Subject: Six-axis robot arm for grinding cells

Hello,

We supply handling equipment to builders of belt-grinding machines. They want one floor-standing, six-axis industrial robot arm, complete with gripper, that takes a part from a rack and holds it against the belt. We expect to sell 1,500 a year. It is a mid-priced product: cost matters, but so do years of work without trouble.

The arm must carry 60 kg at its tool face, gripper included, with the load's centre 150 mm ahead of the face and 180 mm off its axis. Reach is 2,033 mm from the upright turning axis to the wrist centre. Racks and machines stand all round it, so there may be no dead sector. The wrist must bend at least 105° each way. The three large axes must reach at least 90°/s and the three wrist axes 220°/s. It should return to a taught point within 0.1 mm.

Parts weigh up to 8 kg and are 10 to 70 mm across where they are gripped. A part must stay held if air or power fails.

The arm stands on a concrete floor, on a plot of 1.7 by 1.4 m. Without floor fixings and gripper it may weigh 750 kg at most, because of our customers' trucks. The air is full of grinding dust.

The tool face is ISO 9409-1-100-6-M8, so that customers can fit their own tools. The control cabinet is ours: it has 400 V servo drives, expects the joint angles over RS-422, and plugs in behind the foot. Air is at 6 bar.

Two lessons from the field. If the turning axis overruns at full speed and load, only cheap parts may need replacing. And a fitter must be able to find the zero position of every axis on site.

Please send us a design.

Regards

The designer's answer:

**What 60 kg at two metres asks**

I start with the load's lever at each joint. I put A5 170 mm behind the tool face, so the load's centre lies √(320² + 180²) = 367 mm from A5. That is 60 × 9.81 × 0.367 = 216 Nm for A5, and for A4 when the wrist is bent. A6 sees 60 × 9.81 × 0.18 = 106 Nm.

For the reach I set the shoulder 350 mm out and 815 mm up, the link arm at 850 mm, and the forearm at 820 mm with a 145 mm offset: 350 + 850 + √(820² + 145²) = 2,033 mm. Stretched out level, the load hangs 2.05 m from A2 and asks 1,207 Nm there. With the arm's own weight I estimate 3,010 Nm, to be confirmed by weighing.

Every joint gets a cycloidal reducer whose own bearings carry the link, at A5 with one more bearing opposite. Belts on the joints themselves would be cheaper, but 0.1 mm at 2.4 m is only 0.002°, and their stretch would appear in full at the tool. I allow belts only ahead of a reducer.

**Holding the arm up without a counterbalancer**

A gas or spring cylinder could carry part of the 3,010 Nm. It would add two pivots and a sliding seal in grinding dust, beside a link arm that swings through 170°. I let the motor hold the weight. The A2 reducer is 156:1; at 85% efficiency the motor must give 3,010 / (156 × 0.85) = 22.7 Nm.

The 27 Nm motor that I use on A1 would hold that at rest. At 102°/s, though, it runs at 2,652 rpm, where a straight line between its stall and rated torque leaves about 17 Nm. A2 therefore gets a 42 Nm, 8 kW motor with the same 190 mm flange. It still gives 25.5 Nm at 3,000 rpm. Both joints then share reducer, pinion and seat.

At A3 the load asks 60 × 9.81 × 1.20 = 706 Nm. A 35 kg wrist, taken at its centre, adds 286 Nm. The forearm itself roughly balances, since three motors stand behind A3. The 16 Nm motor gives 9.3 Nm at its rated speed, and 9.3 × 144 × 0.85 = 1,138 Nm at the joint.

**Three drives through one forearm**

Motors in the wrist would make short drives, but three of 7 kg at the wrist centre would add 21 × 9.81 × 0.83 = 171 Nm at A3. I stand them in a row on the forearm's rear wall and send their power forward through each other: a 12 mm rod for A6, inside a 20 mm tube for A5, inside a 30 mm tube for A4. The top motor drives the rod directly. The other two drive their tubes by 1:1 toothed belts, tensioned by shifting the motors in slots.

In the fork, the A5 tube turns a mitre pair, then a belt in one cheek. The rod turns a mitre pair, three spur gears in the other cheek, and a last mitre pair on the A6 input. A4 and A5 are geared 71:1, with reducers of 268 Nm against the 216 Nm. A6 is 55:1 and 122 Nm against 106 Nm. With 80% efficiency A5 needs 216 / (71 × 0.8) = 3.8 Nm of a 6.5 Nm motor.

Width decides the A5 reducer. The last mitre gear is 48 mm across and sits on the centre line, and the reducer's seat is 64 mm from it. The 64 mm long unit that I use on A4 would run into the gear. I take a build-in set 39 mm long, with one crossed-roller bearing, and put a second bearing on the opposite side.

**Turning past half a circle**

No dead sector means more than 180° each way; I take ±185°. Two consequences follow.

First, a fixed stop cannot work, because it allows less than 360° in all. A tooth on the base instead pushes a slider along an arc under the column until a buffer meets the frame at 186°. Behind each buffer stands a steel sleeve that folds up. At about 50 kN over 50 mm it takes 2.5 kJ; I estimate the moving energy at 2.1 kJ. A motor still pushing with 7,900 Nm would add 7,900 × 0.05 / 0.217 = 1.8 kJ, which is too much: the cabinet must cut the drive first, or the sleeves must take more. Slider, frame and lug are meant to remain, and sleeve and buffer are replaced.

Second, the cables must follow. The A1 motor and pinion occupy the centre, so the harness cannot rise there. It lies in loops round the base, inside a sheet-steel drum of 546 mm bore, and rolls up and down as the column turns. Two 42 mm conduits go on through the hollow link arm; a 28 mm one feeds the column's motors.

**Iron below the elbow, aluminium beyond**

At 1,500 a year, patterns for sand castings pay, while welding hollow, curved links would cost hours on each. Die-casting tools for pieces of this size would not be earned back. Base, column and link arm are ductile iron. From the forearm on the castings are A356 aluminium, since every kilogram there loads A2 and A3.

The castings ask for 1.5° of draft, 4 mm of stock on the large machined faces, and openings through which the cores are held. In the link arm these are the two reducer bores and the two cable openings. Its wall is 11 mm. Taken as a square-cornered box, its narrow part sees about 16 MPa at the 7,900 Nm peak of A2, so stiffness governs there. The hubs round the openings still have to be tested.

Gears are case-hardened 16MnCr5, the long shafts are cut from hardened shafting, and pulleys are C45. Drum, console and its lid are laser-cut sheet. Motors, reducers, bearings, seals, belts, connectors, valves and the gripper's actuator are bought.

The base is screwed by six M20 to a 25 mm bed plate, which gives them 22 mm of thread. That plate is screwed to a 15 mm floor plate with six anchors.

**Gripper, air and signals**

The actuator gives 900 N at 6 bar. With a friction of 0.1 on two fingers that holds 180 N, against 78 N for an 8 kg part; the rest is for acceleration and the belt's pull. Halved for the usual safety against slipping, though, it leaves 90 − 78 = 12 N for both, and the belt could throw the part. Before release the fingers must therefore be made to hold each part by its shape; every kind of part then needs its own pair. The fingers close to 4 mm and open to 82 mm. A pilot-operated double check valve shuts both cylinder ports when the air fails; the 5/2 valve ahead of it is monostable, and piped so that it grips without current.

Motor power and data plug into two cast boxes behind the foot. The data box holds the board that reads six resolvers and reports over RS-422. Each axis also has a gauge cartridge: a probe presses its sprung pin against the neighbouring link, and the deepest point of a notch marks a known angle, from which zero is set.

**Building and servicing it**

The floor plates, base and A1 reducer go down first, then the column with its stop, and the A1 motor from above. The link arm receives both reducers on a bench and is bolted on; the forearm follows. The wrist is built aside with its three shafts and slides into the forearm, where the splines of the two tubes enter the pulleys. Twelve screws release it again, shafts included. The drum is then closed round the harness, in two halves, so it can be opened without dismantling the arm.

**Check against the brief**

- Payload: met on static torque at every axis; A2, A3 and A6 have the least reserve, 12 to 15%. The A5 set's rating and the tilt loads on the A5 and A6 bearings have still to be confirmed with the supplier. The gripper takes about 10 kg of the 60.
- Reach: met, 2,033 mm.
- No dead sector: met, ±185°.
- Wrist bend: met, ±119° against 105°, though near the ends the fork can brush the tool hose aside; the hose needs a guide there.
- Speed: met by the drives' ratings; 102°/s is the slowest large axis, against 90, and 245°/s the slowest wrist axis, against 220.
- Return within 0.1 mm: to be tested.
- Parts: 4 to 82 mm, met. Grip on 8 kg against the belt's pull: missed, as friction alone isn't safe. The fingers' shapes have to be worked out from the customers' parts and the belt's pull, and then tested. Holding after a failure: not shown, as trapped air leaks away and no spring backs it up. The holding time has to be tested; if it is too short, the actuator must be one with a spring.
- Plot: met, 1,500 × 1,190 mm of 1,700 × 1,400. The pull on the anchors has still to be worked out for the concrete.
- Mass: met by estimate, 665 kg of 750.
- Dust: seals, gaskets and sealed bearings are in place; to be tested.
- Tool face, 400 V, RS-422, 6 bar: provided for.
- Overrun of the turning axis: open until the motor's push is dealt with, then to be tested; the folding force is only calculated.
- Zeroing on site: a gauge on all six axes; accuracy to be tested.
- Years without trouble: not shown; the lives of reducers, bearings, belts and gears must be calculated for the customers' duty.
- Price: not costed; needed before release.

Some weak spots remain. The mitre gears have milled, tumbled teeth and run at 7 m/s, where generated and lapped ones would be quieter and last longer; unless their life proves enough, they must be changed for such. The A5 set's rating is carried over from the A4 unit with the same discs, and needs the supplier's confirmation. The A2 buffers are not sized for an overrun at full speed; the arm could break past them and hit someone, so this one can't stay. Before release they need folding sleeves like A1's, sized for the moving energy and the arm's fall and tried at full speed; this may cost some of the 170° of swing. The A3 and A5 buffers need the same sum. The model still lacks both the A2 sleeves and the shaped fingers. With the tool hose fitted, A4 and A6 have only about half a turn each way; I have still to ask the buyer whether that is enough.



design.py (build123d, millimetres) builds the pieces and their assembly, and ends with product, the parts list, where each made piece names the folder of its shop programs. Its other words: bodies: what moves as one, the first standing still; joins: how the copies of a body hold; joints: a tree, each at 0 in the pose drawn; after: joints that move first; stops: copies that meet at the end of a range; couples: gears, screws, belts and cables; followers: pushed along until they touch; springs: their two ends; cables: drawn only; order: each copy with the way it comes from, and how far; show: about six seconds of the product at work; stands: false if it is held, hung or bolted down; mounted: what a wall, door or bench holds; pushed: stays until it is moved on; in_place: wound, tied or threaded where it sits; yearly: how many are made in a year; spec: the ratings, loads, sizes and flows of such a product; drives: what moves each axis; tools: tool points with their payload. Part 1 of 6:

FILE: design.py
"""Six-axis industrial robot of the 60 kg class, with the gripper and floor plates of a grinding cell."""

import math
from functools import cache
from typing import NamedTuple

from build123d import *


class Bolts(NamedTuple):
    """A set of screws: thread, length, clamped thickness, places on the joint face, and the wall that they are tapped through (0: blind)."""
    d: int
    length: int
    grip: float
    spots: tuple
    through: float = 0
    head: str = "ISO4762"

    @property
    def thread_depth(self):
        return self.through or self.length - self.grip + 2 * PITCH[self.d]

    @property
    def drill_depth(self):
        return self.thread_depth + 2 * PITCH[self.d]


class Motor(NamedTuple):
    """A servomotor with an IEC 60072 flange; z = 0 is the flange's face, and the shaft points to +z."""
    side: int
    length: int
    spigot: int
    shaft: int
    shaft_length: int
    key: tuple
    bolts: Bolts
    sockets: tuple  # x, z, heading and plug of the power and the resolver socket
    grams: int
    shift: float = 0  # each way along x, if its flange has slots
    core: tuple = ()  # stator and rotor across and their length, if they are larger than usual for its frame


class Reducer(NamedTuple):
    """A cycloidal reducer; z = 0 is the carrier's face, and the unit lies toward +z."""
    face_d: int
    flange_d: int
    pilot_d: int
    body_d: int
    flange: tuple  # from z, to z
    length: int
    nose: int  # length of the carrier before its first bearing
    bearing: tuple  # bore, outside, width
    disc: int  # thickness
    hole_d: int
    carrier_bolts: Bolts
    case_bolts: Bolts
    ratio: int  # of the cycloid stage
    grams: tuple  # case, carrier, disc, main bearing, seal, crank or input
    module: float = 0  # of the spur stage, if it has one
    wall: int = 0  # of the casting between carrier and motor
    bearings: int = 2


def circle(d, count, first=0.0):
    return tuple((d / 2 * math.cos(a), d / 2 * math.sin(a)) for a in (math.radians(first + 360 * k / count) for k in range(count)))


def arc(d, *angles):
    """Places on a circle, at these angles to both sides of +x."""
    return tuple(spot for angle in angles for side in (1, -1) for spot in circle(d, 1, side * angle))


def grid(xs, ys):
    return tuple((x, y) for x in xs for y in ys)


def on_x(x, y=0, z=0, way=1):
    return Plane((x, y, z), (0, 0, 1), (way, 0, 0))


def on_y(y, x=0, z=0, way=1):
    return Plane((x, y, z), (1, 0, 0), (0, way, 0))


def on_z(z, x=0, y=0, way=1):
    return Plane((x, y, z), (1, 0, 0), (0, 0, way))


# ---------------------------------------------------------------- axes

SHOULDER_X, SHOULDER_Z = 350, 815
LINK_LENGTH = 850
ARM_OFFSET, ARM_LENGTH = 145, 820
HAND_LENGTH = 170
LOAD_CENTRE = (180, 0, 150)  # of the rated load, from the flange
POSE = {"A1": -4, "A2": -130, "A3": 152, "A4": 0, "A5": -25, "A6": 0}
RANGE = {"A1": (-185, 185), "A2": (-135, 35), "A3": (-120, 158), "A4": (-350, 350), "A5": (-119, 119), "A6": (-350, 350)}
ZEROING = {"A1": -40, "A2": -90, "A3": 90, "A4": 0, "A5": 0, "A6": 0}  # where each axis's gauge stands over its notch

# ---------------------------------------------------------------- fits and standards

LEAD_IN = 0.5
PLAY = 0.04  # off a pilot or a slip seat
PRESS, BEARING_PRESS, SLEEVE_PRESS = 0.02, 0.01, 0.08  # of hubs, of bearing rings (k5, N7), and of a steel sleeve in aluminium
WARM_PRESS = 0.05  # keeps a pin or a bearing ring tight in aluminium to 90 C
STOCK = 4  # on the machined faces of the large castings
DRAFT = 1.5
CARBIDE_POINT, HSS_POINT = 0.18, 0.3  # the length of a drill's point, in diameters
DRAIN_D = 8  # holes that take the fixture screws, and drain the castings
DRAIN_PLUG_D = DRAIN_D + 0.08
PITCH = {3: 0.5, 4: 0.7, 5: 0.8, 6: 1, 8: 1.25, 10: 1.5, 12: 1.75, 16: 2, 20: 2.5}  # ISO 261
CLEARANCE = {3: 3.4, 4: 4.5, 5: 5.5, 6: 6.6, 8: 9, 10: 11, 12: 13.5, 16: 17.5, 20: 24}  # ISO 273
CAP_HEAD = {3: (5.5, 2.5), 4: (7, 3), 5: (8.5, 4), 6: (10, 5), 8: (13, 6), 10: (16, 8), 12: (18, 10), 16: (24, 14), 20: (30, 17)}  # ISO 4762: head, key
BUTTON_HEAD = {4: (7.6, 2.5), 5: (9.5, 3), 6: (10.5, 4)}  # ISO 7380
SUNK_HEAD = {5: (11.2, 3), 12: (26.9, 8)}  # ISO 10642
KEY = (5, 3, 22, 1.9)  # DIN 6885-3: width, height, length, depth in the shaft
ROD_KEY, SHORT_KEY = (4, 4, 14, 2.5), (5, 5, 14, 3)  # DIN 6885-1, forms A and AB
SET_SCREW = (5, 5)  # ISO 4026
TUBE_CIRCLIP, ROD_CIRCLIP = (19, 24.2, 1.2, 1.3), (11.5, 15.1, 1, 1.1)  # DIN 471 for 20 and 12: groove, free edge, thickness, width of the groove
NOSE_CIRCLIP, FRONT_CIRCLIP, REAR_CIRCLIP = (29.4, 23.6, 1.2, 1.3), (55, 45.6, 2, 2.15), (83.5, 69.5, 2.5, 2.65)  # DIN 472 for 28, 52 and 80
KEY_ROOM = 0.2  # over a key, in the hub
B6001, B6002, B6304, B62202, B63002 = (12, 28, 8), (15, 32, 9), (20, 52, 15), (15, 35, 14), (15, 32, 13)  # ISO 15
B6806, B6905, B6906, B6908, B6910, B6911 = (30, 42, 7), (25, 42, 9), (30, 47, 9), (40, 62, 12), (50, 72, 12), (55, 80, 13)
HK1214, CUP_PRESS = (12, 16, 14), 0.035  # DIN 618 drawn cup, and its press in a thin-walled seat
ROOT_SEAL, STUB_SEAL, CARTRIDGE_SEAL, SWING_SEAL = (30, 42, 7), (25, 35, 7), (20, 28, 6), (50, 65, 8)  # DIN 3760
ROD_SEAL, TUBE_SEAL, NOSE_CAP, HAND_CAP = (12, 16, 3), (20, 26, 4), (0, 30, 4), (0, 20, 4)  # thin-section lip seals, and end caps
PORT = (36, 1.5)
OIL_PLUG, OIL_WAY_D = (12, 1.5, 8), 8  # DIN 906: thread, pitch, length
STOP_BUFFER, SHOULDER_BUFFER, ELBOW_BUFFER, WRIST_BUFFER = (25, 18, 6), (40, 40, 8), (40, 25, 8), (30, 12, 6)  # diameter, height, stud
MAIN_PLUG, PLUG, SIGNAL_PLUG = (46, 80, 40, 1.5), (28, 55, 23, 1), (22, 45, 17, 1)  # M40, M23 and M17 servo connectors: diameter, length, thread, pitch

# ---------------------------------------------------------------- zeroing gauges
# A spring keeps each pin clear of the next link; the probe on the gauge's nose presses it down, and reads where it drops deepest into the notch.

GAUGE, SMALL_GAUGE = (10, 14, 36), (8, 12, 10)  # thread, across flats, length below the seat
GAUGE_COLLAR, GAUGE_NOSE, GAUGE_ROOM = 5, (10, 20), (7, 2)  # the hexagon's height; the nose's diameter and top; the spring room's diameter and floor
GAUGE_BORE, GAUGE_TRAVEL, PIN_TOP = 3, 4, 18
GAUGE_SPRING = (0.4, 5, 8, 16, 12)  # wire, outside, coils, free and fitted length
E_CLIP = (2.3, 6, 0.6, 0.8)  # DIN 6799: groove, outside, thickness, width of the groove
NOTCH = (6, 2, 4)  # countersink, drill, depth
TRACK_GAP = 6  # from a gauge's lower end to the face that has the notch
GAUGE_HOLDER, GAUGE_HOLDER_W, GAUGE_HOLDER_REACH = [(-6, 0), (17, 0), (17, 7.5, 1), (65, 7.5), (65, 17.5), (-6, 17.5)], 20, 57
GAUGE_HOLDER_BOLTS = Bolts(5, 25, GAUGE_HOLDER[-1][1], ((0, -4.5), (12, 4.5)))
GAUGE_HOLDER_PIN, GAUGE_HOLDER_PINS = (5, 12), ((0, 4.5), (12, -4.5))
HAND_GAUGE_LEAN, HAND_HOLDER_GAP = 30, 3  # the A6 gauge leans back, out of the tool hose's way; its holder's height over the reducer

# ---------------------------------------------------------------- motors and reducers

MAIN_MOTOR = Motor(190, 270, 180, 32, 58, (10, 8, 36, 5), Bolts(12, 35, 14, circle(215, 4, 45), 28), ((-12, -190, -90, MAIN_PLUG), (26, -224, -90, SIGNAL_PLUG)), 25000)
SHOULDER_MOTOR = MAIN_MOTOR._replace(core=(166, 110, 105), grams=30000)  # A2 carries the arm without a counterbalance: a tooth-wound high-torque motor in the same frame
ELBOW_MOTOR = Motor(155, 260, 130, 24, 50, (8, 7, 28, 4), Bolts(10, 30, 12, circle(165, 4, 45), 24), ((0, -178, 0, PLUG), (0, -230, 0, SIGNAL_PLUG)), 16500)
WRIST_MOTOR = Motor(110, 195, 95, 19, 50, (6, 6, 40, 3.5), Bolts(8, 22, 10, circle(115, 4, 45), 14), ((-17, -168, 90, PLUG), (17, -168, 90, SIGNAL_PLUG)), 7000, 2.5)
MAIN = Reducer(280, 370, 316, 304, (22, 50), 132, 32, (250, 290, 14), 16, 56,
               Bolts(16, 50, 28, circle(240, 4, -20) + circle(240, 4) + circle(240, 4, 20)), Bolts(12, 45, 23, circle(344, 24, 232.5)), 52,
               (20400, 22000, 5500, 1860, 40, 1560), 2, 28)
ELBOW = Reducer(210, 280, 232, 226, (20, 42), 104, 24, (184, 218, 11), 12, 44,
                Bolts(12, 45, 28, circle(184, 4, -16) + circle(184, 4) + circle(184, 4, 16)), Bolts(10, 40, 22, circle(256, 16, 11.25)), 48,
                (8700, 9500, 2240, 930, 25, 690), 1.5, 24)
# A4 and A5 have the same discs and pin ring. The A5 set is built in without a rear main bearing: the swing's own bearing in the other cheek takes its place.
WRIST = Reducer(94, 140, 118, 116, (10, 18), 39, 11, (86, 110, 6), 8, 44,
                Bolts(6, 16, 8, circle(76, 16, 11.25)), Bolts(5, 16, 8, circle(129, 16, 11.25)), 71, (970, 670, 375, 140, 14, 210), bearings=1)
ROLL = WRIST._replace(length=64, bearing=(86, 110, 14), bearings=2, carrier_bolts=WRIST.carrier_bolts._replace(length=20, grip=12), grams=(1250, 1500, 375, 330, 14, 350))
HAND = Reducer(70, 125, 92, 90, (6, 36), 56, 14, (64, 80, 7), 7, 20,
               Bolts(6, 16, 7, circle(48, 8)), Bolts(5, 35, 24, circle(110, 8, 22.5)), 55, (2550, 790, 185, 100, 12, 140))
PINION_TEETH, CRANK_TEETH = 18, 54  # their sum divides by three, so the three cranks mesh in phase
PINION_SCREW = {MAIN: Bolts(12, 100, 76, ((0, 0),)), ELBOW: Bolts(8, 70, 54, ((0, 0),))}  # into the DIN 332-2 threads of the motor shafts
PINION_BACK = 8  # from the motor's face
BACK_PORT = on_z(MAIN.length, -130)  # the lowest point of a main reducer that stands upright
PRESSURE_PLATE = [(78, -39, 3), (100, -39, 3), (106, -14), (106, 14), (100, 39, 3), (78, 39, 3)]  # spreads the load of three A3 carrier screws on the forearm
PRESSURE_PLATE_T = ELBOW.carrier_bolts.grip - ELBOW.wall
BACKLASH = 0.12
SEAL_SQUEEZE = 0.15  # of an output seal's section
HAND_NECK, HAND_STUB, HAND_COLLAR = (40, 112), 134, (16, 1)  # the A6 reducer's input bearing neck, the end of its input shaft, and the collar behind its gear
INPUT_SEAT, INPUT_KEY_Z = (6, 34), 19  # of the shaft in a wrist reducer's hollow input
NEEDLE_CAGE, NEEDLE_CAGE_Z = (12, 18, 20), 88

# ---------------------------------------------------------------- floor plates

FLOOR_T, BED_T = 15, 25
FLOOR_X, FLOOR_HALF = (-860, 640), 595
ANCHORS, ANCHOR_D = grid((-825, -110, 605), (-560, 560)), 16
BED_X, BED_WAIST_X, BED_HALF, BED_WAIST = (-300, 380), (-175, 275), 460, 345
BED_SINK = 3  # keeps the heads below the plate, and lets the tips stay off the floor
BED_BOLTS = Bolts(12, 35, BED_T - BED_SINK, grid((-270, -205, 300, 352), (-432, 432)), FLOOR_T, "ISO10642")
EARTH_BOLT = Bolts(12, 20, 0, ((272, 35),), BED_T, "ISO4017")

# ---------------------------------------------------------------- base

FOOT_R, FOOT_TOP, RIM_TOP, DRUM_R = 295, 30, 92, 273
A1_SEAT = on_z(476, way=-1)
BASE_TOP = A1_SEAT.origin.Z - MAIN.flange[1]
BASE_SKIN = [(0, -STOCK), (288, -STOCK), (289, 4), (FOOT_R, 4), (294, 26, 10), (DRUM_R, 60, 6), (272.3, RIM_TOP, 3), (260, RIM_TOP, 3),
             (258, FOOT_TOP, 5), (201, FOOT_TOP, 8), (187, BASE_TOP + STOCK), (0, BASE_TOP + STOCK)]
BASE_ROOM = [(0, -40), (206, -40), (208, 4, 3), (189, 6, 6), (176, 365, 12), (154, 387, 8), (154, 440), (152, 470), (0, 470)]
NOTCH_X, NOTCH_HALF = 245, 58
CONSOLE_RIB = (-263, -182, 13)  # from x, to x, half width
BASE_BOLTS = Bolts(20, 50, 28, circle(460, 6, 30), BED_T)
BASE_SPOT_D, GATE_FLAT_X = 37, -292
BASE_DRAINS = circle(470, 3, 15) + circle(470, 3, -15)
OIL_HOSE_D, OIL_HOSE_HOLE_D, OIL_HOSE_HOLE = 12, 16, on_x(-196, 0, 205, -1)  # the A1 reducer drains through the base's wall and the console's floor
OIL_NIPPLE, OIL_OUTLET, OIL_OUTLET_STEM, OIL_OUTLET_AT = (12, 20, 24, 8), (20, 26, 24, 9), 14, (-315, -62)  # thread, outside, length, bore
DOWELS, DOWEL = circle(480, 2, 60), (16, 32)
DRUM_T, DRUM_Z = 2, (62, 471)
DRUM_WINDOW, DRUM_WINDOW_TOP = 31, 239  # half its angle
DRUM_BOLT, DRUM_BOLT_ANGLES, DRUM_BOLT_Z = Bolts(6, 12, DRUM_T, ((0, 0),), 14, "ISO7380"), (-135, -80, -25, 25, 80, 135), 74
DRUM_SEAM = 0.1  # half the angle of the gap between the two shells
STRAP_T, STRAP_HALF, STRAP_Z = 6, 6, (425, 465)  # thickness, half its angle, from z to z
STRAP_BOLT, STRAP_BOLT_ANGLES = Bolts(6, 8, DRUM_T, ((0, 0),), STRAP_T, "ISO7380"), (3, 177, -3, -177)
CONSOLE_T, CONSOLE_X, CONSOLE_HALF, CONSOLE_TOP = 5, (-470, -244), 135, 235
CONSOLE_TONGUE = (-206, 90)  # its end and half its width
CONSOLE_BOLTS = Bolts(8, 16, CONSOLE_T, grid((-245, -220), (-60, 60)))
LID_T, LID_SKIRT = 2, 30
LID_BOLTS = Bolts(5, 8, LID_T, grid((-435, -285), (0,)), CONSOLE_T, "ISO7380")
LID_BOLT_Z = 217
BOX, BOX_WALL, BOX_FLOOR, BOX_CORNER = (136, 126, 84), 6, 8, 16
BOX_SEATS = [on_x(CONSOLE_X[0], y, 165, -1) for y in (-66, 66)]  # data, motors
BOX_HOLE_D = 60
BOX_BOLTS = Bolts(6, 12, CONSOLE_T, grid((-38, 38), (-36, 36)), BOX_FLOOR)
GASKET_T, BOX_LID_T = 1, 4
BOX_LID_BOLTS = Bolts(5, 16, GASKET_T + BOX_LID_T, grid((-59, 59), (-54, 54)))
MOTOR_SOCKET, MOTOR_SOCKET_BOLTS = (86, 35), Bolts(4, 8, 4, grid((-51.5, 51.5), (-16, 16)), BOX_LID_T)  # heavy-duty size 16B
DATA_SOCKET = (-40, 20, 1.5)  # place, thread, pitch
TOOL_SOCKET_Y, AIR_INLET = 40, (16, 22, 26, 6)  # beside the power connector
RESOLVER_SOCKETS, BOARD_INLET = grid((-37, 37), (-22, 0, 22)), (0, -41)
BOARD, BOARD_X, STANDOFF = (86, 92, 1.6), 11, (4.2, 10)
BOARD_BOLTS = Bolts(3, 6, BOARD[2], grid((-38, 38), (-41, 41)))

# ---------------------------------------------------------------- column

COLUMN_ROWS = [  # height, rear, front, near side, far side, parting, crest, fullness behind and in front
    (485, -258, 240, -235, 250, 0, 0, 2, 2), (560, -256, 285, -232, 240, 0, 10, 2, 2.1), (630, -240, 385, -222, 218, 0, 50, 2, 2.7),
    (688, -170, 477, -200, 190, 0, 110, 2, 3.5), (750, -85, 518, -200, 160, 0, 190, 2, 4.4), (815, 10, 530, -200, 138, 0, 260, 2.2, 5.2),
    (880, 110, 518, -200, 128, 0, 310, 2.6, 5.2), (931, 195, 488, -200, 122, 0, 340, 3.2, 5), (971, 260, 440, -200, 114, 0, 350, 4, 4.6),
    (989, 303, 397, -200, 104, 0, 350, 4, 4), (995, 331, 369, -200, 90, 0, 350, 4, 4)]
COLUMN_WALL, COLUMN_FLOOR, COLUMN_TOP = 10, 501, 991
PLATE_R, PLATE_Z, PLATE_FALL = 285, (474, 505), 6
COLUMN_FACE = [(600, -44), (150, -44, 200), (-300, -200)]  # the flank that the link arm sweeps past
PLINTH = Plane((0, -44, 540), (1, 0, 0), (0, -1, 6))
WELL_D, RECESS_D, HUB_D, MOTOR_PAD_D = 300, (300, 314), 344, 266
A1_BOSS_D, PILOT_DEPTH = 312, 6
A2_Y = -38
A2_SEAT = on_y(A2_Y, SHOULDER_X, SHOULDER_Z, -1)
DECK_Z, DECK_Y = 495, -182
SLOT_X, SLOT_Y, SLOT_W = (-115, 35), -216, 60
GUARD_T, GUARD_Y, GUARD_X, GUARD_TOP = 5, -300, (-200, -20), 580
GUARD_PLAN = [(GUARD_X[0], -250), (80, -250, 10), (80, -198, 10), (225, -198, 10), (225, -332, 10), (160, -332, 10), (110, -285, 10), (GUARD_X[1], -285)]
GUARD_BOLTS = Bolts(6, 12, GUARD_T, ((-45, -266), (45, -266), (115, -225)))
CONDUIT_D, HOSE_D = 42, 28
HOLDER_SEAT, HOLDER_PITCH = on_z(DECK_Z + GUARD_T, 204, -265), 48
HOLDER_BOLTS = Bolts(5, 16, 11, grid((0,), (-58, 58)), GUARD_T)
CONSOLE_HOLDER_SEAT, CONSOLE_HOSE_SEAT = (on_z(RIM_TOP + CONSOLE_T, x, y) for x, y in ((-370, 20), (-325, 92)))
HOSE_PAD = (-264, 575, 34)  # on the column's back: x at the parting, height, width
COLUMN_HOSE_SEAT = Plane(Pos(HOSE_PAD[0], 0, HOSE_PAD[1]) * Rot(0, 0, -DRAFT) * Plane((0, HOSE_PAD[2] / 2, 0), (0, 1, 0), (-1, 0, 0)).location)
EARTH_LUG, TOOTH_WASHER = (11, 7, 22, 1), (6.4, 11, 0.7)  # the lug's eye, barrel, length and thickness; DIN 6798, its teeth left out
EARTH_SCREW = Bolts(6, 12, EARTH_LUG[3] + TOOTH_WASHER[2], ((0, 0),))
BASE_EARTHS = [Plane(Rot(0, 0, angle) * Pos(r, 0, FOOT_TOP) * Rot(0, 0, -90)) for angle, r in grid((233, 248), (220, 243))]  # one stud for each lead
ARM_EARTH = Plane((150, 98, 60), (1, 0, 0), (0, 1, 0))
COLUMN_EARTH = Plane((-214, 167, PLATE_Z[1] - 167 * PLATE_FALL / (PLATE_R + 1)), (-220, -PLATE_R - 1, PLATE_FALL), (0, PLATE_FALL, PLATE_R + 1))
# The robot is carried folded, by two fork pockets that are bolted to pads before and behind its centre of mass, and come off once it stands.
LIFTING_PAD = (290, 506, 88, 60, 75)  # x at the parting, z, width, height, depth
LIFTING_BOLTS = Bolts(12, 30, 12, grid((-28, 28), (-16, 16)))
LIFTING_SEATS = [Plane(Pos(side * LIFTING_PAD[0], 0, LIFTING_PAD[1]) * Rot(0, 0, side * DRAFT) * Plane((0, LIFTING_PAD[2] / 2, 0), (0, 1, 0), (side, 0, 0)).location)
                 for side in (1, -1)]
PLATE_DRAINS = ((48, 268), (-192, 192), (-270, -40), (238, -132))
BLANKING_STUD, BLANKING_SEAT = (10, 18, 14, 42), on_z(COLUMN_TOP, SHOULDER_X, 70)  # in a thread for the cell's equipment: thread, across flats, hexagon, height
A1_GAUGE_SPOT_D, A2_GAUGE_AT, A3_GAUGE_AT = 24, (140, -104), (-10, -131)  # angle round the axis, and place along it
GAUGE_EAR = (33, 15, 11)  # depth, half width, and length past the gauge
A2_LUG = (224, 36, -90)  # a sector on the link arm's flange: radius, angle, end
A3_LUG = (150, 192, 25, -97)  # from r, to r, half width, end
A2_BUFFER_AT, A3_BUFFER_AT = (207, -106), (171, -115)  # along the lug, and along the axis
STOP_GAP = 2  # between lug and buffer at the end of a range

# ---------------------------------------------------------------- trailing stop of A1
# The tooth on the base takes the slider along its arc under the column, until a buffer meets the frame one degree past the range.
# The buffer takes a knock at teaching speed. In an overrun at full speed, load and reach (2.1 kJ with the rotor) the sleeve behind it
# folds up at about 50 kN, which is half of the reducer's shock rating; 50 mm of stroke take 2.5 kJ. Sleeve and buffer are then renewed.

STOP_AT = 30  # the frame's middle, round from the column's front; the lug lies opposite
STOP_FACE, STOP_FACE_Z, STOP_PAD_Z = (314, 532), 478, 471  # the ring that is faced under the column, and the lowest point of its cast pad
STOP_SEAT = Plane(Rot(0, 0, STOP_AT) * on_z(STOP_FACE_Z, way=-1).location)
STOP_LUG, STOP_TOOTH, STOP_LUG_Z = (158, 188, 43), 2.5, (454, 466, 476)  # from r, to r, half angle; the tooth's half angle; underside, foot, tooth
STOP_LUG_BOLTS = Bolts(12, 60, STOP_LUG_Z[1] - STOP_LUG_Z[0], MAIN.case_bolts.spots[-6:], 0, "ISO10642")  # on through the reducer's case
A1_CASE_BOLTS = MAIN.case_bolts._replace(spots=MAIN.case_bolts.spots[:-len(STOP_LUG_BOLTS.spots)])
STOP_FRAME, STOP_FRAME_Z, STOP_WAY = (190, 264, 66), (428, 438, 466.5), (200, 242)  # underside, floor of the way, and top of its inner lip
STOP_BOLTS, STOP_SINK_D = Bolts(10, 50, 38, arc(506, 7, 21, 35, 49) + arc(442, 62)), 17
SLIDER_NOSE, SLIDER_PLAY = (160, 7, 467), 0.1  # the nose's radius, half angle and underside
SLIDER_TRAVEL = RANGE["A1"][1] + 1 - 180 + STOP_TOOTH + SLIDER_NOSE[1]
CRUSH_SLEEVE, CRUSH_END, CRUSH_SEAT, CRUSH_STROKE = (20, 25, 90), 10, (24, 8), 50  # bore, outside, length; its closed end; its seat in the slider
CRUSH_AT, CRUSH_HALF = (217, 27), (CRUSH_SLEEVE[2] + STOP_BUFFER[1]) / 2  # radius and angle of the middle of sleeve and buffer, and half their length

# ---------------------------------------------------------------- link arm

LINK_ROWS = [(x, -half, half, inner, outer, widest, 0, 2.8, 2.8) for x, half, inner, widest, outer in (
    (0, 170, 94, 112, 340), (60, 163, 96, 118, 350), (140, 141, 112, 142, 362), (230, 124, 138, 170, 370), (430, 113, 152, 184, 376),
    (620, 104, 152, 184, 366), (700, 107, 146, 178, 356), (775, 134, 138, 168, 345), (LINK_LENGTH, 149, 133, 165, 337))]
LINK_WALL = 11
CROWN_X, CROWN_Y, CROWN_R = 430, -340, (2500, 900)  # the outer face: along and across
CROWN_SHIFT = 17  # of each half's centre, for draft at the parting
LINK_OPENINGS = ((30, 176), (LINK_LENGTH, 196))  # place, diameter
LINK_CAPS_X, LINK_CAP = (228, 650), (32, 4)
A3_Y = -83
LINK_SEATS = ((MAIN, on_y(A2_Y, way=-1)), (ELBOW, on_y(A3_Y, LINK_LENGTH, way=-1)))
LINK_FLANGE_T, CASE_PILOT = 38, 16
LINK_HOLDER_SEATS, LINK_PAD_W = [on_y(-158, 260, way=-1), on_y(-170, 600, way=-1)], 36  # inside
LINK_HOLDER_BOLTS, LINK_SPOT_D = Bolts(6, 25, 14, HOLDER_BOLTS.spots, HOLDER_BOLTS.grip), 14
LINK_EARTH, LINK_GLAND, LINK_GLAND_SPOT_D = on_y(-150.5, 360), on_y(-153.5, 435), 28
LINK_EARTH_THREAD = EARTH_SCREW._replace(through=LINK_WALL)

# ---------------------------------------------------------------- forearm

ARM_REAR, ARM_FRONT = -232, 455
ARM_ROWS = [(x, low, high, -half, half, 0, crest, below, above) for x, low, high, half, crest, below, above in (
    (ARM_REAR - STOCK, -190, 240, 82, 40, 7, 7), (-120, -182, 240, 85, 60, 6, 6), (0, -164, 240, 86, 90, 4.5, 5), (110, -116, 240, 87, 120, 3, 3.8),
    (220, -32, 239, 91, 140, 2.2, 2.6), (320, 45, 239, 94, 145, 2, 2), (380, 51, 239, 94, 145, 2, 2), (ARM_FRONT + STOCK, 49, 241, 96, 145, 2, 2))]
ARM_WALL, ARM_RING = 9, (144, 26)  # the front ring's cast bore and its length
A3_SEAT = on_y(A3_Y, way=-1)
ARM_BOSS_D, ARM_RECESS_D, ARM_PAD_D = 292, (226, 234), 216
MOTOR_PITCH = 130
WRIST_MOTOR_SEATS = [Plane((ARM_REAR, 0, ARM_OFFSET - k * MOTOR_PITCH), (0, 0, -1), (1, 0, 0)) for k in (1, 2, 0)]  # A4, A5, A6
WRIST_MOTOR_BORES = [WRIST_MOTOR.spigot + k * WRIST_MOTOR.shift for k in (2, 2, 0)]  # the belted motors shift in their slots to fit and tension the belts
REAR_BEARING_X, HUB_BEARING_X = -152, -105
BULKHEADS = [((-160, -136, 88), B6911, REAR_BEARING_X), ((-107, -86, 0), B6908, HUB_BEARING_X)]  # from x, to x and lower edge; bearing; its place
BULKHEAD_STOCK, BULKHEAD_LIP = 2, 4
HARNESS_TUBE = (32, 34, 180)  # leads the harness across the forearm, under the shafts
ARM_PORTS, ARM_PORT_D = [on_y(98 * way, 250, 88, way) for way in (-1, 1)], 64
INSPECTIONS, INSPECTION_D = [on_y(-80, -180, 138, -1), on_y(80, -185, 80), on_y(80, -185, -50)], (44, 56)  # the two at the belts' spans
ARM_DRAINS, ARM_PLUG_Y = ((-170, -130), (-160, 40), (190, 70)), (80.5, 84, 86.5)
ARM_REST = on_y(98, 130, 170)  # with the far port and the earth boss, the third pad that the casting rests on in its fixture
ARM_TOP = 246
DRESS_T = 6
DRESS_BOLTS = Bolts(8, 16, DRESS_T, grid((-170, 33), (-30, 30)))

# ---------------------------------------------------------------- wrist drives

ROD_D, MIDDLE_TUBE, OUTER_TUBE = 12, (20, 14), (30, 22)
A6_CROSS_X, A5_CROSS_X = -132, -200  # the mitre pairs' apexes, from the wrist centre
BELT_PITCH, BELT_T, GROOVE_R, GROOVE_DEPTH, GROOVE_FLARE, GROOVE_TIP_R = 5, 2, 1.6, 2.16, 6, 0.48  # ISO 13050, profile H5M
FLUTE_R, FLUTE_DEPTH = 1.5, 0.6
SPLINE_LEAD = (1.5, 2.5)  # the cone at a hub's mouth
MESH_SHIM_T, GEAR_SHIM_D = 0.5, 18  # each mitre gear is set by a shim, chosen from 0.3 to 0.7 by contact pattern and backlash
PULLEY_FLANGE = (1.5, 3)  # thickness, height
REAR_TEETH, REAR_FACE, REAR_BELT_W = 36, 17, 15
CHEEK_TEETH, CHEEK_BELT_W = 36, 12
A5_BELT_X, A4_BELT_X = -214, -194  # where the pulleys' teeth begin
MOTOR_HUB = (36, 12)
A5_CUP, A4_HUB_END = (40, 33, 53), -81  # outside, recess and its depth
PULLEY_BEARING_X, NECK_BEARING_X = -156, -119  # the A5 pulley's bearings inside the A4 pulley
COUPLING, COUPLING_X = (30, 50), -212
ROD_BEARING_WAY = (16.5, 132)  # in the A5 shaft's rear end, up to the seat of the rod's middle bearing
BEARING_SLEEVE = (45, 60, 88, 4.5)  # bore of its shoulder, outside, flange, and length beyond the bearing
BEARING_SLEEVE_FLANGE, BEARING_SLEEVE_BOLTS = (-7, -3), Bolts(5, 16, 4 + MESH_SHIM_T, circle(74, 4, 45), 0, "ISO10642")  # from the bearing's back
BEVEL_MODULE, BEVEL_TEETH, BEVEL_TOE, BEVEL_BACK = 2.5, 18, 16, 25  # stub teeth; faces from the apex
BEVEL_ADDENDUM, BEVEL_DEDENDUM, BEVEL_BACKLASH = 2, 2.6, 0.15
BEVEL_RELIEF = 0.02
A5_HUB, A6_HUB = (30, 40), (24, 36)  # diameter, end
SPUR_MODULE, SPUR_TEETH, IDLER_TEETH = 2, 24, 42
WHEEL_Y, WHEEL_W, WHEEL_KEY_Y, SHIM_T = 79, 15, 86.5, 1
WHEEL_SEAT, WHEEL_SEAT_Y = (*SHORT_KEY[:2], SHORT_KEY[2] + 6, SHORT_KEY[3]), WHEEL_KEY_Y + 3  # runs out of the shaft's end
CARTRIDGE_D, CARTRIDGE_FLANGE_D, CARTRIDGE_Y, CARTRIDGE_BORE = B6910[0], 76, (28, 78), 28
CARTRIDGE_BOLTS = Bolts(5, 12, 4 + MESH_SHIM_T, circle(62, 4, 45), 0, "ISO10642")
CARTRIDGE_RING, CARTRIDGE_GROOVE = (47, 2), (68.5, 2.65)  # its O-ring; the groove's start and width
SPACER_D = 20
END_WASHER = (5.3, 20, 1.5)
END_SCREW = Bolts(5, 12, 1.8, ((0, 0),), 0, "ISO7380")
IDLER_COLLAR = (26, 4)
SLEEVE_D, SLEEVE_PILOT, STUB_BEARING_Y = 56, (54, 4), 69

# ---------------------------------------------------------------- wrist housings

FORK_REAR = -310
ROOT_SEAT = on_x(ARM_FRONT, 0, ARM_OFFSET)
ROOT_LENGTH = ARM_LENGTH + FORK_REAR - ARM_FRONT - 2
ROOT_D, ROOT_FLANGE, ROOT_SPIGOT, ROOT_POCKETS = 176, (191, 15), (150, 5), (132, 144)
ROOT_CARRIER_Z = ARM_LENGTH + FORK_REAR - ROLL.flange[1] - ARM_FRONT
ROOT_WEB = (ROOT_CARRIER_Z - ROLL.carrier_bolts.grip, ROOT_CARRIER_Z + 3)
ROOT_BOLTS, ROOT_SCALLOP_D = Bolts(6, 25, 13, arc(178, 4.5, 13.5, 22.5, 157.5, 166.5, 175.5)), 12  # above and below, where a driver passes the fork
ROOT_HOLDER, ROOT_SLOT = Plane((0, -81.5, 6), (0, 0, 1), (0, -1, 0)), (17, 24, 6)  # the A4 gauge's holder; its slot's half width, length and corners
FORK_HALF, FORK_R = 104, 76
FORK_ROWS = [(x, -high, high, -half, half, 0, 0, n, n) for x, high, half, n in (
    (FORK_REAR - STOCK, 83, 83, 2), (-299, 83, 83, 2), (-270, 77, 92, 2.9), (-232, FORK_R, 102, 4.4), (-150, FORK_R, FORK_HALF, 5), (0, FORK_R, FORK_HALF, 5))]
CHEEK_IN, CHEEK_FLOOR, CHEEK_OUT = 66, 74, 84
CARTRIDGE_SEAT_Y = CHEEK_FLOOR - MESH_SHIM_T
CHEEK_POCKET, COVER_X = (-192, 48), -270  # rear centre and radius
ROLLER_Z, BELT_SAG = 5.5, 22  # the tension roller's height over the floor, and how far it presses the cheek belt in
ECCENTRIC_SCREW, ECCENTRIC_PIN = Bolts(5, 30, ROLLER_Z + B62202[2] + 0.2, ((-3.5, 0),), 0, "ISO7380"), (3, ((4, 0),))  # and the hole that it is turned by
THROAT, THROAT_R = 70, 40  # its faces' distance from A5
BUFFER_RECESS, WRIST_BUFFER_AT = (38, 6), 96
GEAR_ROOM, GEAR_ROOM_HALF = [(-104, -14, 8), (-104, 14, 8), (-146, 58, 12), (-236, 58, 12), (-236, -58, 12), (-146, -58, 12)], 54
FORK_CORE_D, REAR_OIL_WAY_END = 52, -228
NOSE_X, NOSE_HOLE_D, NOSE_BOSS, NOSE_CAP_X = -106, 22, (32, 3), -93  # the rod's front bearing; its boss in the gear room; the step that its cap sits on
CHEEK_OIL_WAYS, REAR_OIL_WAYS = grid((-180,), (-42, 42)), circle(102, 2)  # join the spur gears' pocket and the A4 reducer to the gear room
FORK_GAUGE, FORK_EAR = on_y(78, 86), (66, 96, -10, 10, 6)
A4_SEAT, A5_SEAT, A6_SEAT = on_x(FORK_REAR - ROLL.flange[1]), on_y(64, way=-1), on_x(150, way=-1)
STUB_Y, STUB_KEY_Y = [A5_SEAT.origin.Y - z for z in INPUT_SEAT[::-1]], A5_SEAT.origin.Y - INPUT_KEY_Z
COVER_GASKET_T, COVER_GASKET_W = 0.5, 17
COVER_WALL, COVER_SPOT_D, COVER_BOSS_D = 4.5, 10, 44
COVER_RELIEF = (14, 15.3)  # machined over each end screw, to keep the cast wall off its head: diameter, and depth from the joint face
COVER_RELIEFS = grid((A5_CROSS_X, A6_CROSS_X, A6_CROSS_X / 2, 0), (0,))
COVER_BOLTS = Bolts(5, 12, 4.5, grid((-222, 29), (-50, 50)) + grid((-155, -88), (-57, 57)) + ((58, 0),))
FORK_PLUGS = [on_z(75 * way, -165, 0, way) for way in (1, -1)]
SWING_FRONT = A6_SEAT.origin.X - HAND.flange[1]
SWING_ROWS = [(x, -high, high, -62, 62, 0, 0, n, n) for x, high, n in ((0, 74, 6), (25, 71, 5), (55, 64, 3), (85, 62, 2.1), (SWING_FRONT + STOCK, 62, 2))]
SWING_ROOM, SWING_NECK_D = (112, -39), 58
SWING_BEARING, SWING_BORES = on_y(SWING_ROOM[1]), ((B6910[1] - WARM_PRESS, B6910[2]), (SWING_SEAL[1], 21), (56, 24))  # bearing, seal and lip
SWING_PLUGS = [on_z(73 * way, way=way) for way in (1, -1)]  # filler and drain of the last mitre pair and the A5 and A6 reducers
SWING_HOLDER_AT = (61, 94)  # radius and x of the A6 gauge's holder
SWING_HOLDER = Plane(Rot(-45, 0, 0) * on_y(*SWING_HOLDER_AT).location)
FLANGE_D, FLANGE_BORE, FLANGE_PIN = 125, (63, 6), (8, 32)  # ISO 9409-1-100-6-M8
FLANGE_T, FLANGE_RECESS, FLANGE_HOLE_D, FLANGE_PIN_DEPTH = 24, 4, 25, 10
FLANGE_CONE, FLANGE_NOTCH_Z = 10, 6  # the track of the A6 gauge at its rear edge
FLANGE_BOLTS, FLANGE_PIN_AT = Bolts(8, 40, 25, circle(100, 6), FLANGE_T), circle(100, 1, 90)

# ---------------------------------------------------------------- elbow equipment and tool

DRESS_PLAN = [(-190, -72, 8), (215, -72, 8), (215, 58, 10), (480, 58, 8), (480, 124, 8), (150, 124, 8), (110, 72, 10), (-190, 72, 8)]
DRESS_Z = ARM_TOP + DRESS_T
ELBOW_BOX, ELBOW_BOX_SEAT = (160, 120, 76), on_z(DRESS_Z, 125, -10)
ELBOW_BOX_BOLTS = Bolts(5, 8, 3, grid((-55, 55), (-35, 35)), DRESS_T)
BOX_DRAINS = Bolts(4, 6, 0, grid((0,), (-48, 48)), 0, "ISO7380")  # screws that shut the elbow box's drain holes
BOX_DRAIN_FACE = on_x(ELBOW_BOX_SEAT.origin.X + ELBOW_BOX[0] / 2, ELBOW_BOX_SEAT.origin.Y, DRESS_Z + 8)
ENCLOSURE_WALL, ENCLOSURE_LID = 3, 14
VALVES, VALVES_SEAT = (84, 104, 58), on_z(DRESS_Z, -112, -8)
VALVES_BOLTS = Bolts(5, 20, 15, grid((-36, 36), (-44, 44)), DRESS_T)
REGULATOR, REGULATOR_SEAT = (50, 50, 56), on_z(DRESS_Z, -22, -20)
REGULATOR_BOLTS = Bolts(5, 8, 3, grid((-32, 32), (15,)), DRESS_T)
HOSE_CLAMP_SEATS = [on_z(DRESS_Z, x, 91) for x in (185, 295)]
HOSE_CLAMP_BOLTS = Bolts(5, 16, 11, grid((0,), (-26, 26)), DRESS_T)
CONSOLE_THREADS = ((HOLDER_BOLTS._replace(through=CONSOLE_T), CONSOLE_HOLDER_SEAT), (HOSE_CLAMP_BOLTS._replace(through=CONSOLE_T), CONSOLE_HOSE_SEAT))
HOSE_PAD_BOLTS = HOSE_CLAMP_BOLTS._replace(through=0)
ADAPTER_D, ADAPTER_T = 130, 15
ADAPTER_PILOT, ADAPTER_HOLE_D = (25, 5), 12  # in the tool frame
FRAME_X, FRAME_Z, FRAME_HALF, FRAME_WALL = (HAND_LENGTH + ADAPTER_T, 315), (-150, 70), 55, 10
FRAME_ACCESS_D, FRAME_CABLE_D, FRAME_AIR_D = 14, 20, 18
FACE_PLATE, FACE_PLATE_T = (-156, 138, -62, 62), 6  # from z, to z, from y, to y
TOOL_COVER_T = 2
TOOL_COVER_BOLTS = Bolts(4, 10, TOOL_COVER_T, grid((-60, 60), (-70, 50)), 0, "ISO7380")
TOOL_BOX, TOOL_BOX_SEAT = (130, 68, 104), on_y(42, 250, 104, -1)
TOOL_BOX_BOLTS = Bolts(5, 20, FRAME_WALL, grid((-35, 35), (20,)))
TOOL_VALVE, TOOL_VALVE_BOLTS, TOOL_VALVE_Y = (76, 24, 50), Bolts(5, 16, FRAME_WALL, grid((-25, 25), (0,))), (36, -30)  # the 5/2 and the holding valve
DIAL_SEAT, DIAL = on_z(FRAME_Z[0], 268, 10, -1), (48, 24, 10)  # diameter, depth, stem
DIAL_FITTING, AIR_FITTING = (16, 19, 18, 3, 4), (10, 13, 18, 4, 6)  # thread, across flats, length, bore, tube
GRIPPER_SEAT = on_x(FRAME_X[1], 0, -42)
GRIPPER, GRIPPER_FOOT = (186, 72, 85), (200, 108, 10)
GRIPPER_BOLTS = Bolts(8, 30, FACE_PLATE_T + GRIPPER_FOOT[2], grid((-88, 88), (-45, 45)), FRAME_WALL)
GRIPPER_PIN, GRIPPER_PINS, GRIPPER_PORTS = (6, 20), grid((-70, 70), (0,)), grid((-40,), (-12, 12))
JAW, JAW_AT, JAW_TRAVEL = (44, 52, 110), 58, (-34, 5)
FINGER_BOLTS = Bolts(6, 25, 15, grid((11,), (-11, 11)))
FINGER_PIN, FINGER_PINS = (5, 12), grid((-11,), (-11, 11))
FINGER_W, FINGER = 40, [(-22, 0), (22, 0), (22, 15), (0, 15, 5.5), (0, 75), (-8, 110), (-22, 110), (-22, 102), (-17, 90, 5.5), (-22, 78)]

# ---------------------------------------------------------------- fittings

O_RING_CORD, O_RING_GROOVE, O_RING_OUT = 3, 2.4, 6.5
MOTOR_RING_CORD, MOTOR_RING_ROOM = 2, (2.7, 1.5)  # the O-ring under a main motor's flange: width and depth of its recess
CONDUIT_FITTING, LEAD_GLAND = (PORT[0], 54, 36, 32, CONDUIT_D), (16, 22, 18, 8.5)  # thread, outside, length, bore, conduit
SPLITTER = (PORT[0], 48, 14, 32)
# Elbows: thread, body and its edge radius; the mouth's height, reach and outside; conduit
ANGLE_FITTING, HOSE_FITTING = (PORT[0], 56, 20, 28, 36, 50, CONDUIT_D), (25, 34, 16, 18, 30, 33, HOSE_D)
LOCKNUT_FLATS, LOCKNUT_T = {16: 19, 20: 24, 25: 28, 36: 41}, 4
RUBBER_GRIP = 0.4  # a side, of a lip or a rubber plug


# ---------------------------------------------------------------- drawing aids

CUT = Mode.SUBTRACT
SIDE = Plane.XZ  # a link seen from the near side
UPRIGHT = Plane((0, 0, 0), (0, 0, 1), (0, 1, 0))


def profile(points, at=Plane.XY):
    """A half section of (radius, height) corners about the z axis of at."""
    return outline(points, Plane(at.origin, at.x_dir, -at.y_dir))


def turn(points, at=Plane.XY, mode=Mode.ADD):
    """Revolves a half section."""
    return revolve(profile(points, at), Axis(at.origin, at.z_dir), mode=mode)


def band(inner, outer, z0, z1):
    """The half section of a plain ring or disc, from its diameters."""
    return [(inner / 2, z0), (outer / 2, z0), (outer / 2, z1), (inner / 2, z1)]


def steps(*seats):
    """The half section of a stepped bore below z = 0, from (diameter, depth) pairs, with a lead-in at each mouth."""
    points, top = [(0, 0)], 0
    for d, depth in seats:
        points += [(d / 2 + LEAD_IN, -top), (d / 2, -top - LEAD_IN), (d / 2, -depth)]
        top = depth
    return points + [(0, -top)]


def outline(points, at=Plane.XY):
    """A flat outline of (x, y) corners; a third number rounds that corner."""
    with BuildSketch() as sketch:
        Polygon(*[p[:2] for p in points], align=None)
        for x, y, radius in [p for p in points if len(p) > 2]:
            fillet(sketch.vertices().sort_by_distance((x, y, 0))[0], radius)
    face = sketch.face()
    return at * (face if face.normal_at().Z > 0 else -face)


def oblong(x0, x1, y0, y1, radius=0):
    return [(x, y, radius) if radius else (x, y) for x, y in ((x0, y0), (x1, y0), (x1, y1), (x0, y1))]


def prism(points, z0, z1, at=Plane.XY, mode=Mode.ADD):
    """Extrudes an outline from z0 to z1 of at."""
    return extrude(outline(points, at.offset(z0)), z1 - z0, dir=at.z_dir, mode=mode)


def centred(length, width, radius=0):
    return oblong(-length / 2, length / 2, -width / 2, width / 2, radius)


def octagon(length, width, corner, radius):
    x, y = length / 2, width / 2
    return [(a, b, radius) for a, b in ((x, corner - y), (x, y - corner), (x - corner, y), (corner - x, y), (-x, y - corner), (-x, corner - y), (corner - x, -y), (x - corner, -y))]


def sector(r0, r1, half, beyond=0, radius=0):
    """A piece of a ring about +x; its ends lie so far beyond the radii at its half angle."""
    apex = -beyond / math.sin(math.radians(half))
    wedge = outline([(apex, 0), *((apex + x, y) for x, y in arc(8 * r1, half))])
    face = (wedge & Rot(0, 0, 180) * Face(Wire.make_circle(r1), [Wire.make_circle(r0)])).face()
    return face.fillet_2d(radius, face.vertices()) if radius else face


def slab(face, z0, z1, mode=Mode.ADD):
    """Extrudes a flat face from z0 to z1."""
    return extrude(Pos(0, 0, z0) * face, z1 - z0, dir=(0, 0, 1), mode=mode)


def lug(x0, x1, y0, y1, radius, below, above, at=Plane.XY):
    """A cast block with draft both ways from z = 0 of at."""
    slope = math.tan(math.radians(DRAFT))
    levels = [(z, abs(z) * slope) for z in sorted({-below, 0, above})]
    return Solid.make_loft([outline(oblong(x0 + e, x1 - e, y0 + e, y1 - e, radius), at.offset(z)).outer_wire() for z, e in levels], True)


def moved(at, x=0, y=0, z=0, angle=0, flip=False):
    """A plane shifted in its own axes, turned about its z, and turned over if flip."""
    return Plane(at.location * Pos(x, y, z) * Rot(0, 0, angle) * Rot(180 * flip, 0, 0))

def repeat(points, spots, at=Plane.XY, mode=CUT):
    """The same turned shape at each spot of a plane."""
    shape = Solid.revolve(profile(points), 360, Axis.Z)
    add([at.location * Pos(x, y) * shape for x, y in spots], mode=mode)


def drill(d, depth, spots, at=Plane.XY):
    """Plain holes down from the plane."""
    repeat(band(0, d, -depth, 0), spots, at)


def tap(bolts, at=Plane.XY, above=0):
    """The tapped holes of a set of screws, down from the joint face."""
    core = (bolts.d - PITCH[bolts.d]) / 2
    floor = [] if bolts.through else [(core, -bolts.thread_depth), (core, -bolts.drill_depth)]
    tip = bolts.through or bolts.drill_depth + core * math.tan(math.radians(20))
    repeat([(0, above), (bolts.d / 2, above), (bolts.d / 2, -bolts.thread_depth), *floor, (0, -tip)], bolts.spots, at)


def clear(bolts, at=Plane.XY, sink_d=0, sink=0):
    """The clearance holes of a set of screws, up from the joint face, with their countersinks or counterbores."""
    r, top = CLEARANCE[bolts.d] / 2, bolts.grip
    if bolts.head == "ISO10642":
        head = SUNK_HEAD[bolts.d][0] / 2
        mouth = [(r, top - head + r), (head + sink, top + sink)]
    else:
        mouth = [(r, top), (sink_d / 2, top), (sink_d / 2, top + sink)] if sink else [(r, top)]
    repeat([(0, 0), (r, 0), *mouth, (0, top + sink)], bolts.spots, at)


def stud(d):
    """The tapped hole for a buffer's or a gauge's stud."""
    return Bolts(d, d + 2, 0, ((0, 0),))


def ream(d, depth, spots, at=Plane.XY, point=CARBIDE_POINT):
    """Blind dowel holes, which end in the drill's point."""
    repeat([(0, 0), (d / 2, 0), (d / 2, -depth), (0, -depth - point * d)], spots, at)


def groove(circlip, z, side):
    """Diameter, from z and to z of a circlip's groove on one side of the face at z."""
    return circlip[0], *sorted((z, z + side * circlip[3]))


def track(seat, size):
    """The face under a gauge, on the next link."""
    return seat.offset(-size[2] - TRACK_GAP)


def cut_notch(at):
    sink, d, depth = NOTCH
    turn([(0, 1), (sink / 2 + 1, 1), (d / 2, (d - sink) / 2), (d / 2, -depth), (0, -depth - 0.3 * d)], at, CUT)


def gauge_thread(size, wall):
    return Bolts(size[0], 0, 0, ((0, 0),), wall)


def cut_gauge_way(seat):
    """The thread of a long gauge, and its core hole on through the wall."""
    tap(stud(GAUGE[0]), seat, 1)
    drill(GAUGE[0] - PITCH[GAUGE[0]], GAUGE[2] + TRACK_GAP - 1, [(0, 0)], seat)


def key_for(d):
    return ROD_KEY if d == ROD_D else KEY


def key_seat(key, d, z):
    """Where a key lies in a shaft along z: on the +x side."""
    return on_x(d / 2 - key[3], 0, z)


def cut_key_seat(key, d, z):
    with BuildSketch(key_seat(key, d, z)) as sketch:
        SlotOverall(key[2], key[0])
    extrude(sketch.sketch, key[1], mode=CUT)


def keyway_top(key, d):
    return d / 2 - key[3] + key[1] + KEY_ROOM


def cut_keyway(key, d, z0, z1, at=Plane.XY):
    prism(oblong(0, keyway_top(key, d), -key[0] / 2, key[0] / 2), z0, z1, at, CUT)


def gap_flank(module, teeth, root, tip, backlash, count=6):
    """Radius and angle along one flank of an involute tooth gap of 20 degrees, from root to tip."""
    pitch, pressure = module * teeth / 2, math.radians(20)
    base = pitch * math.cos(pressure)
    start = (math.pi * module / 4 + backlash / 2) / pitch - math.tan(pressure) + pressure
    first, last = (math.sqrt(max(r / base, 1) ** 2 - 1) for r in (root, tip))
    rolls = [first + (last - first) * k / (count - 1) for k in range(count)]
    return [(root, start)] * (root < base) + [(base * math.hypot(1, t), start + t - math.atan(t)) for t in rolls]


def polar(radius, angle):
    return radius * math.cos(angle), radius * math.sin(angle)


def cut_teeth(module, teeth, z0, z1, first=0.0):
    """Spur teeth, with the first gap so many pitches from +x."""
    root, tip = module * (teeth / 2 - 1.25), module * (teeth / 2 + 1.2)
    flank = gap_flank(module, teeth, root, tip, BACKLASH)
    with BuildSketch(Plane.XY.offset(z0)) as gap:
        with BuildLine():
            for side in (1, -1):
                points = [polar(r, a * side) for r, a in flank]
                Spline(points[-6:])
                if len(points) > 6:
                    Line(*points[:2])
            for r, a in (flank[0], flank[-1]):
                ThreePointArc(polar(r, a), (r, 0), polar(r, -a))
        make_face()
    cutter = Solid.extrude(gap.sketch.face(), (0, 0, z1 - z0))
    add([Rot(0, 0, 360 * (k + first) / teeth) * cutter for k in range(teeth)], mode=CUT)


def flute_spots(d):
    """The centres of a spline's flutes, about 3.5 mm apart."""
    return circle(d + 2 * (FLUTE_R - FLUTE_DEPTH), 4 * (d // 4))


def cut_spline(d, z0, z1):
    """The broached hole for a splined shaft."""
    with BuildSketch(Plane.XY.offset(z0)) as hole:
        Circle((d + PLAY) / 2)
        with Locations(*flute_spots(d)):
            Circle(FLUTE_R - PLAY / 2, mode=CUT)
    extrude(hole.sketch, z1 - z0, mode=CUT)


def bevel_flank(count=6):
    """Points on one flank of a mitre gear's gap, on the back cone, from root to tip; the apex is the origin."""
    pitch = BEVEL_MODULE * BEVEL_TEETH / 2
    cone = pitch * math.sqrt(2)
    flank = gap_flank(BEVEL_MODULE, BEVEL_TEETH * math.sqrt(2), cone - BEVEL_DEDENDUM, cone + BEVEL_ADDENDUM + 0.5, BEVEL_BACKLASH, count)
    return [Vector(pitch + (u - cone) / math.sqrt(2), v, pitch - (u - cone) / math.sqrt(2)) for u, v in (polar(r, a) for r, a in flank)]


def bevel_blank():
    """The toothed part of a mitre gear's half section: toe, tip, back."""
    pitch, rise = BEVEL_MODULE * BEVEL_TEETH / 2, BEVEL_ADDENDUM / math.sqrt(2)
    return [(BEVEL_TOE * (pitch + rise) / (pitch - rise), BEVEL_TOE), (pitch + rise, pitch - rise), (2 * pitch - BEVEL_BACK, BEVEL_BACK)]


@cache
def bevel_gap():
    wires = []
    for size in (0.6, 1.05):
        near, far = ([Vector(p.X, p.Y * side, p.Z) * size for p in bevel_flank()] for side in (1, -1))
        lines = [(far[1], far[0]), (far[0], near[0]), (near[0], near[1]), (near[-1], far[-1])]
        wires.append(Wire([*(Edge.make_line(*ends) for ends in lines), Edge.make_spline(near[1:]), Edge.make_spline(far[1:])]))
    return Solid.make_loft(wires, True)


def cut_bevel_teeth():
    add([Rot(0, 0, 360 * k / BEVEL_TEETH) * bevel_gap() for k in range(BEVEL_TEETH)], mode=CUT)


def pulley_r(teeth):
    return round(teeth * BELT_PITCH / math.pi - 1.14, 1) / 2


def groove_flank(teeth, off=0):
    """One side of a belt groove on +x, so far off the metal: where its floor, its flank and its tip radius end."""
    r, flare = pulley_r(teeth), math.radians(GROOVE_FLARE)
    floor, ahead, across = Vector(r - GROOVE_DEPTH + GROOVE_R, 0), Vector(polar(1, flare)), Vector(polar(1, flare + math.pi / 2))
    beside = floor + across * (GROOVE_R + GROOVE_TIP_R)
    tip = beside + ahead * (math.sqrt((r - GROOVE_TIP_R) ** 2 - beside.dot(across) ** 2) - beside.dot(ahead))
    return floor + across * (GROOVE_R - off), tip - across * (GROOVE_TIP_R + off), tip.normalized() * (r + off)


def cut_grooves(teeth, z0, z1):
    floor, flank, tip = groove_flank(teeth)
    with BuildSketch(Plane.XY.offset(z0)) as gap:
        with BuildLine():
            RadiusArc((pulley_r(teeth) - GROOVE_DEPTH, 0), floor, GROOVE_R)
            Line(floor, flank)
            RadiusArc(flank, tip, -GROOVE_TIP_R)
            Polyline(tip, tip * 1.05, (tip.X * 1.05, 0))
            mirror(about=Plane.XZ)
        make_face()
    cutter = Solid.extrude(gap.sketch.face(), (0, 0, z1 - z0))
    add([Rot(0, 0, 360 * k / teeth) * cutter for k in range(teeth)], mode=CUT)


def folded(points, t):
    """The section of a sheet that follows square corners along its outer face, bent at an inner radius of its thickness; the sheet lies to the left."""
    ways = [(Vector(b) - Vector(a)).normalized() for a, b in zip(points, points[1:])]
    lefts = [Vector(-w.Y, w.X) * t for w in ways]
    inner = [Vector(p) + shift for p, shift in zip(points, [lefts[0], *(a + b for a, b in zip(lefts, lefts[1:])), lefts[-1]])]
    return [points[0], *((*p, 2 * t) for p in points[1:-1]), points[-1], (inner[-1].X, inner[-1].Y), *((p.X, p.Y, t) for p in inner[-2:0:-1]), (inner[0].X, inner[0].Y)]


def section(x, y0, y1, z0, z1, mid, crest, n0, n1, slope):
    """The outline across X at x: widest at height mid, highest at crest; n is 2 for an ellipse and 6 for nearly square, on the y0 and the y1 side."""
    edges = []
    for high in (z1 - mid, z0 - mid):
        points = []
        for k in range(17):
            c, s = math.cos(k * math.pi / 16), math.sin(k * math.pi / 16)
            n, half = (n1, y1 - crest) if c > 0 else (n0, crest - y0)
            size = (abs(c) ** n + abs(s) ** n) ** (1 / n)
            lean = min(slope * abs(high), 0.6 * half)
            points.append(Vector(x, crest + (half - lean * s / size) * c / size, mid + high * s / size))
        ways = [Vector(0, -lean, way * high) * (math.pi / 16) for way in (1, -1)]
        edges.append(Edge.make_spline(points, ways, parameters=list(range(17)), scale=False))
    return Wire(edges)


def even(rows, count):
    """Rows at even steps, on curves that pass through the given ones and never overshoot them."""
    gaps = [math.hypot(b[0] - a[0], max(abs(v - u) for u, v in zip(a[1:5], b[1:5]))) for a, b in zip(rows, rows[1:])]
    rates = [[(v - u) / h for u, v in zip(a, b)] for a, b, h in zip(rows, rows[1:], gaps)]
    slopes = [rates[0], *([2 * p * q / (p + q) if p * q > 0 else 0 for p, q in zip(a, b)] for a, b in zip(rates, rates[1:])), rates[-1]]
    out = []
    for i in range(count):
        s, k = i * sum(gaps) / (count - 1), 0
        while k < len(gaps) - 1 and s > gaps[k]:
            s, k = s - gaps[k], k + 1
        t, h = s / gaps[k], gaps[k]
        out.append([(1 + 2 * t) * (1 - t) ** 2 * a + t * (1 - t) ** 2 * h * p + t * t * (3 - 2 * t) * b + t * t * (t - 1) * h * q
                    for a, b, p, q in zip(rows[k], rows[k + 1], slopes[k], slopes[k + 1])])
    return out


def barrel(row, way):
    """Rows that close a body round the Z axis through the given row, toward +X or -X."""
    x, y0, y1, z0, z1, mid, crest, n, _ = row
    rows = []
    for angle in (12, 24, 36, 48, 60, 70, 78, 84, 87)[:8 + (n > 3)]:
        s, c = math.sin(math.radians(angle)), math.cos(math.radians(angle))
        high = (1 - s ** n) ** (1 / n)
        rows.append((x + way * y1 * s, y0 * c, y1 * c, mid + (z0 - mid) * high, mid + (z1 - mid) * high, mid, crest, n, n))
    return rows[::way]


def inset(rows, wall):
    """The rows of the room inside a wall."""
    out = []
    for k, row in enumerate(rows):
        a, b = rows[max(k - 1, 0)], rows[min(k + 1, len(rows) - 1)]
        sides = [row[i] + wall * math.hypot(1, (b[i] - a[i]) / (b[0] - a[0])) * (1 if i % 2 else -1) for i in range(1, 5)]
        out.append((row[0], *sides, *row[5:]))
    return out


def body(rows, at, count=24, draft=0.0, end_r=0):
    """A smooth solid along the X of at, through rows (x, y0, y1, z0, z1, mid, crest, n0, n1); it keeps its draft round an end of radius end_r."""
    return Solid.make_loft([at * section(*row, math.tan(math.radians(draft)) * max(1, 2 * end_r / (row[2] - row[1]))) for row in even(rows, count)])


# ---------------------------------------------------------------- floor plates and base

def make_floor_plate():
    with BuildPart() as part:
        prism(oblong(*FLOOR_X, -FLOOR_HALF, FLOOR_HALF, 5), 0, FLOOR_T)
        drill(CLEARANCE[ANCHOR_D], FLOOR_T, ANCHORS, on_z(FLOOR_T))
        tap(BED_BOLTS, on_z(FLOOR_T))
    return part.part


def bed_plan():
    (x0, x1), (w0, w1) = BED_X, BED_WAIST_X
    side = [(x1, BED_HALF), (w1, BED_HALF), (w1, BED_WAIST), (w0, BED_WAIST), (w0, BED_HALF), (x0, BED_HALF)]
    return [(x, y, 5) for x, y in side] + [(x, -y, 5) for x, y in side[::-1]]


def make_bed_plate():
    with BuildPart() as part:
        prism(bed_plan(), 0, BED_T)
        clear(BED_BOLTS, sink=BED_SINK)
        tap(BASE_BOLTS, on_z(BED_T))
        tap(EARTH_BOLT, on_z(BED_T))
        drill(DOWEL[0], BED_T, DOWELS, on_z(BED_T))
    return part.part


def case_face(size, seat):
    """The face that a reducer's case is bolted to, looking at the case."""
    return moved(seat, z=size.flange[1], flip=True)


def motor_face(size, seat):
    """The face that a motor is bolted to, looking at the motor."""
    return moved(seat, z=-size.wall, flip=True)
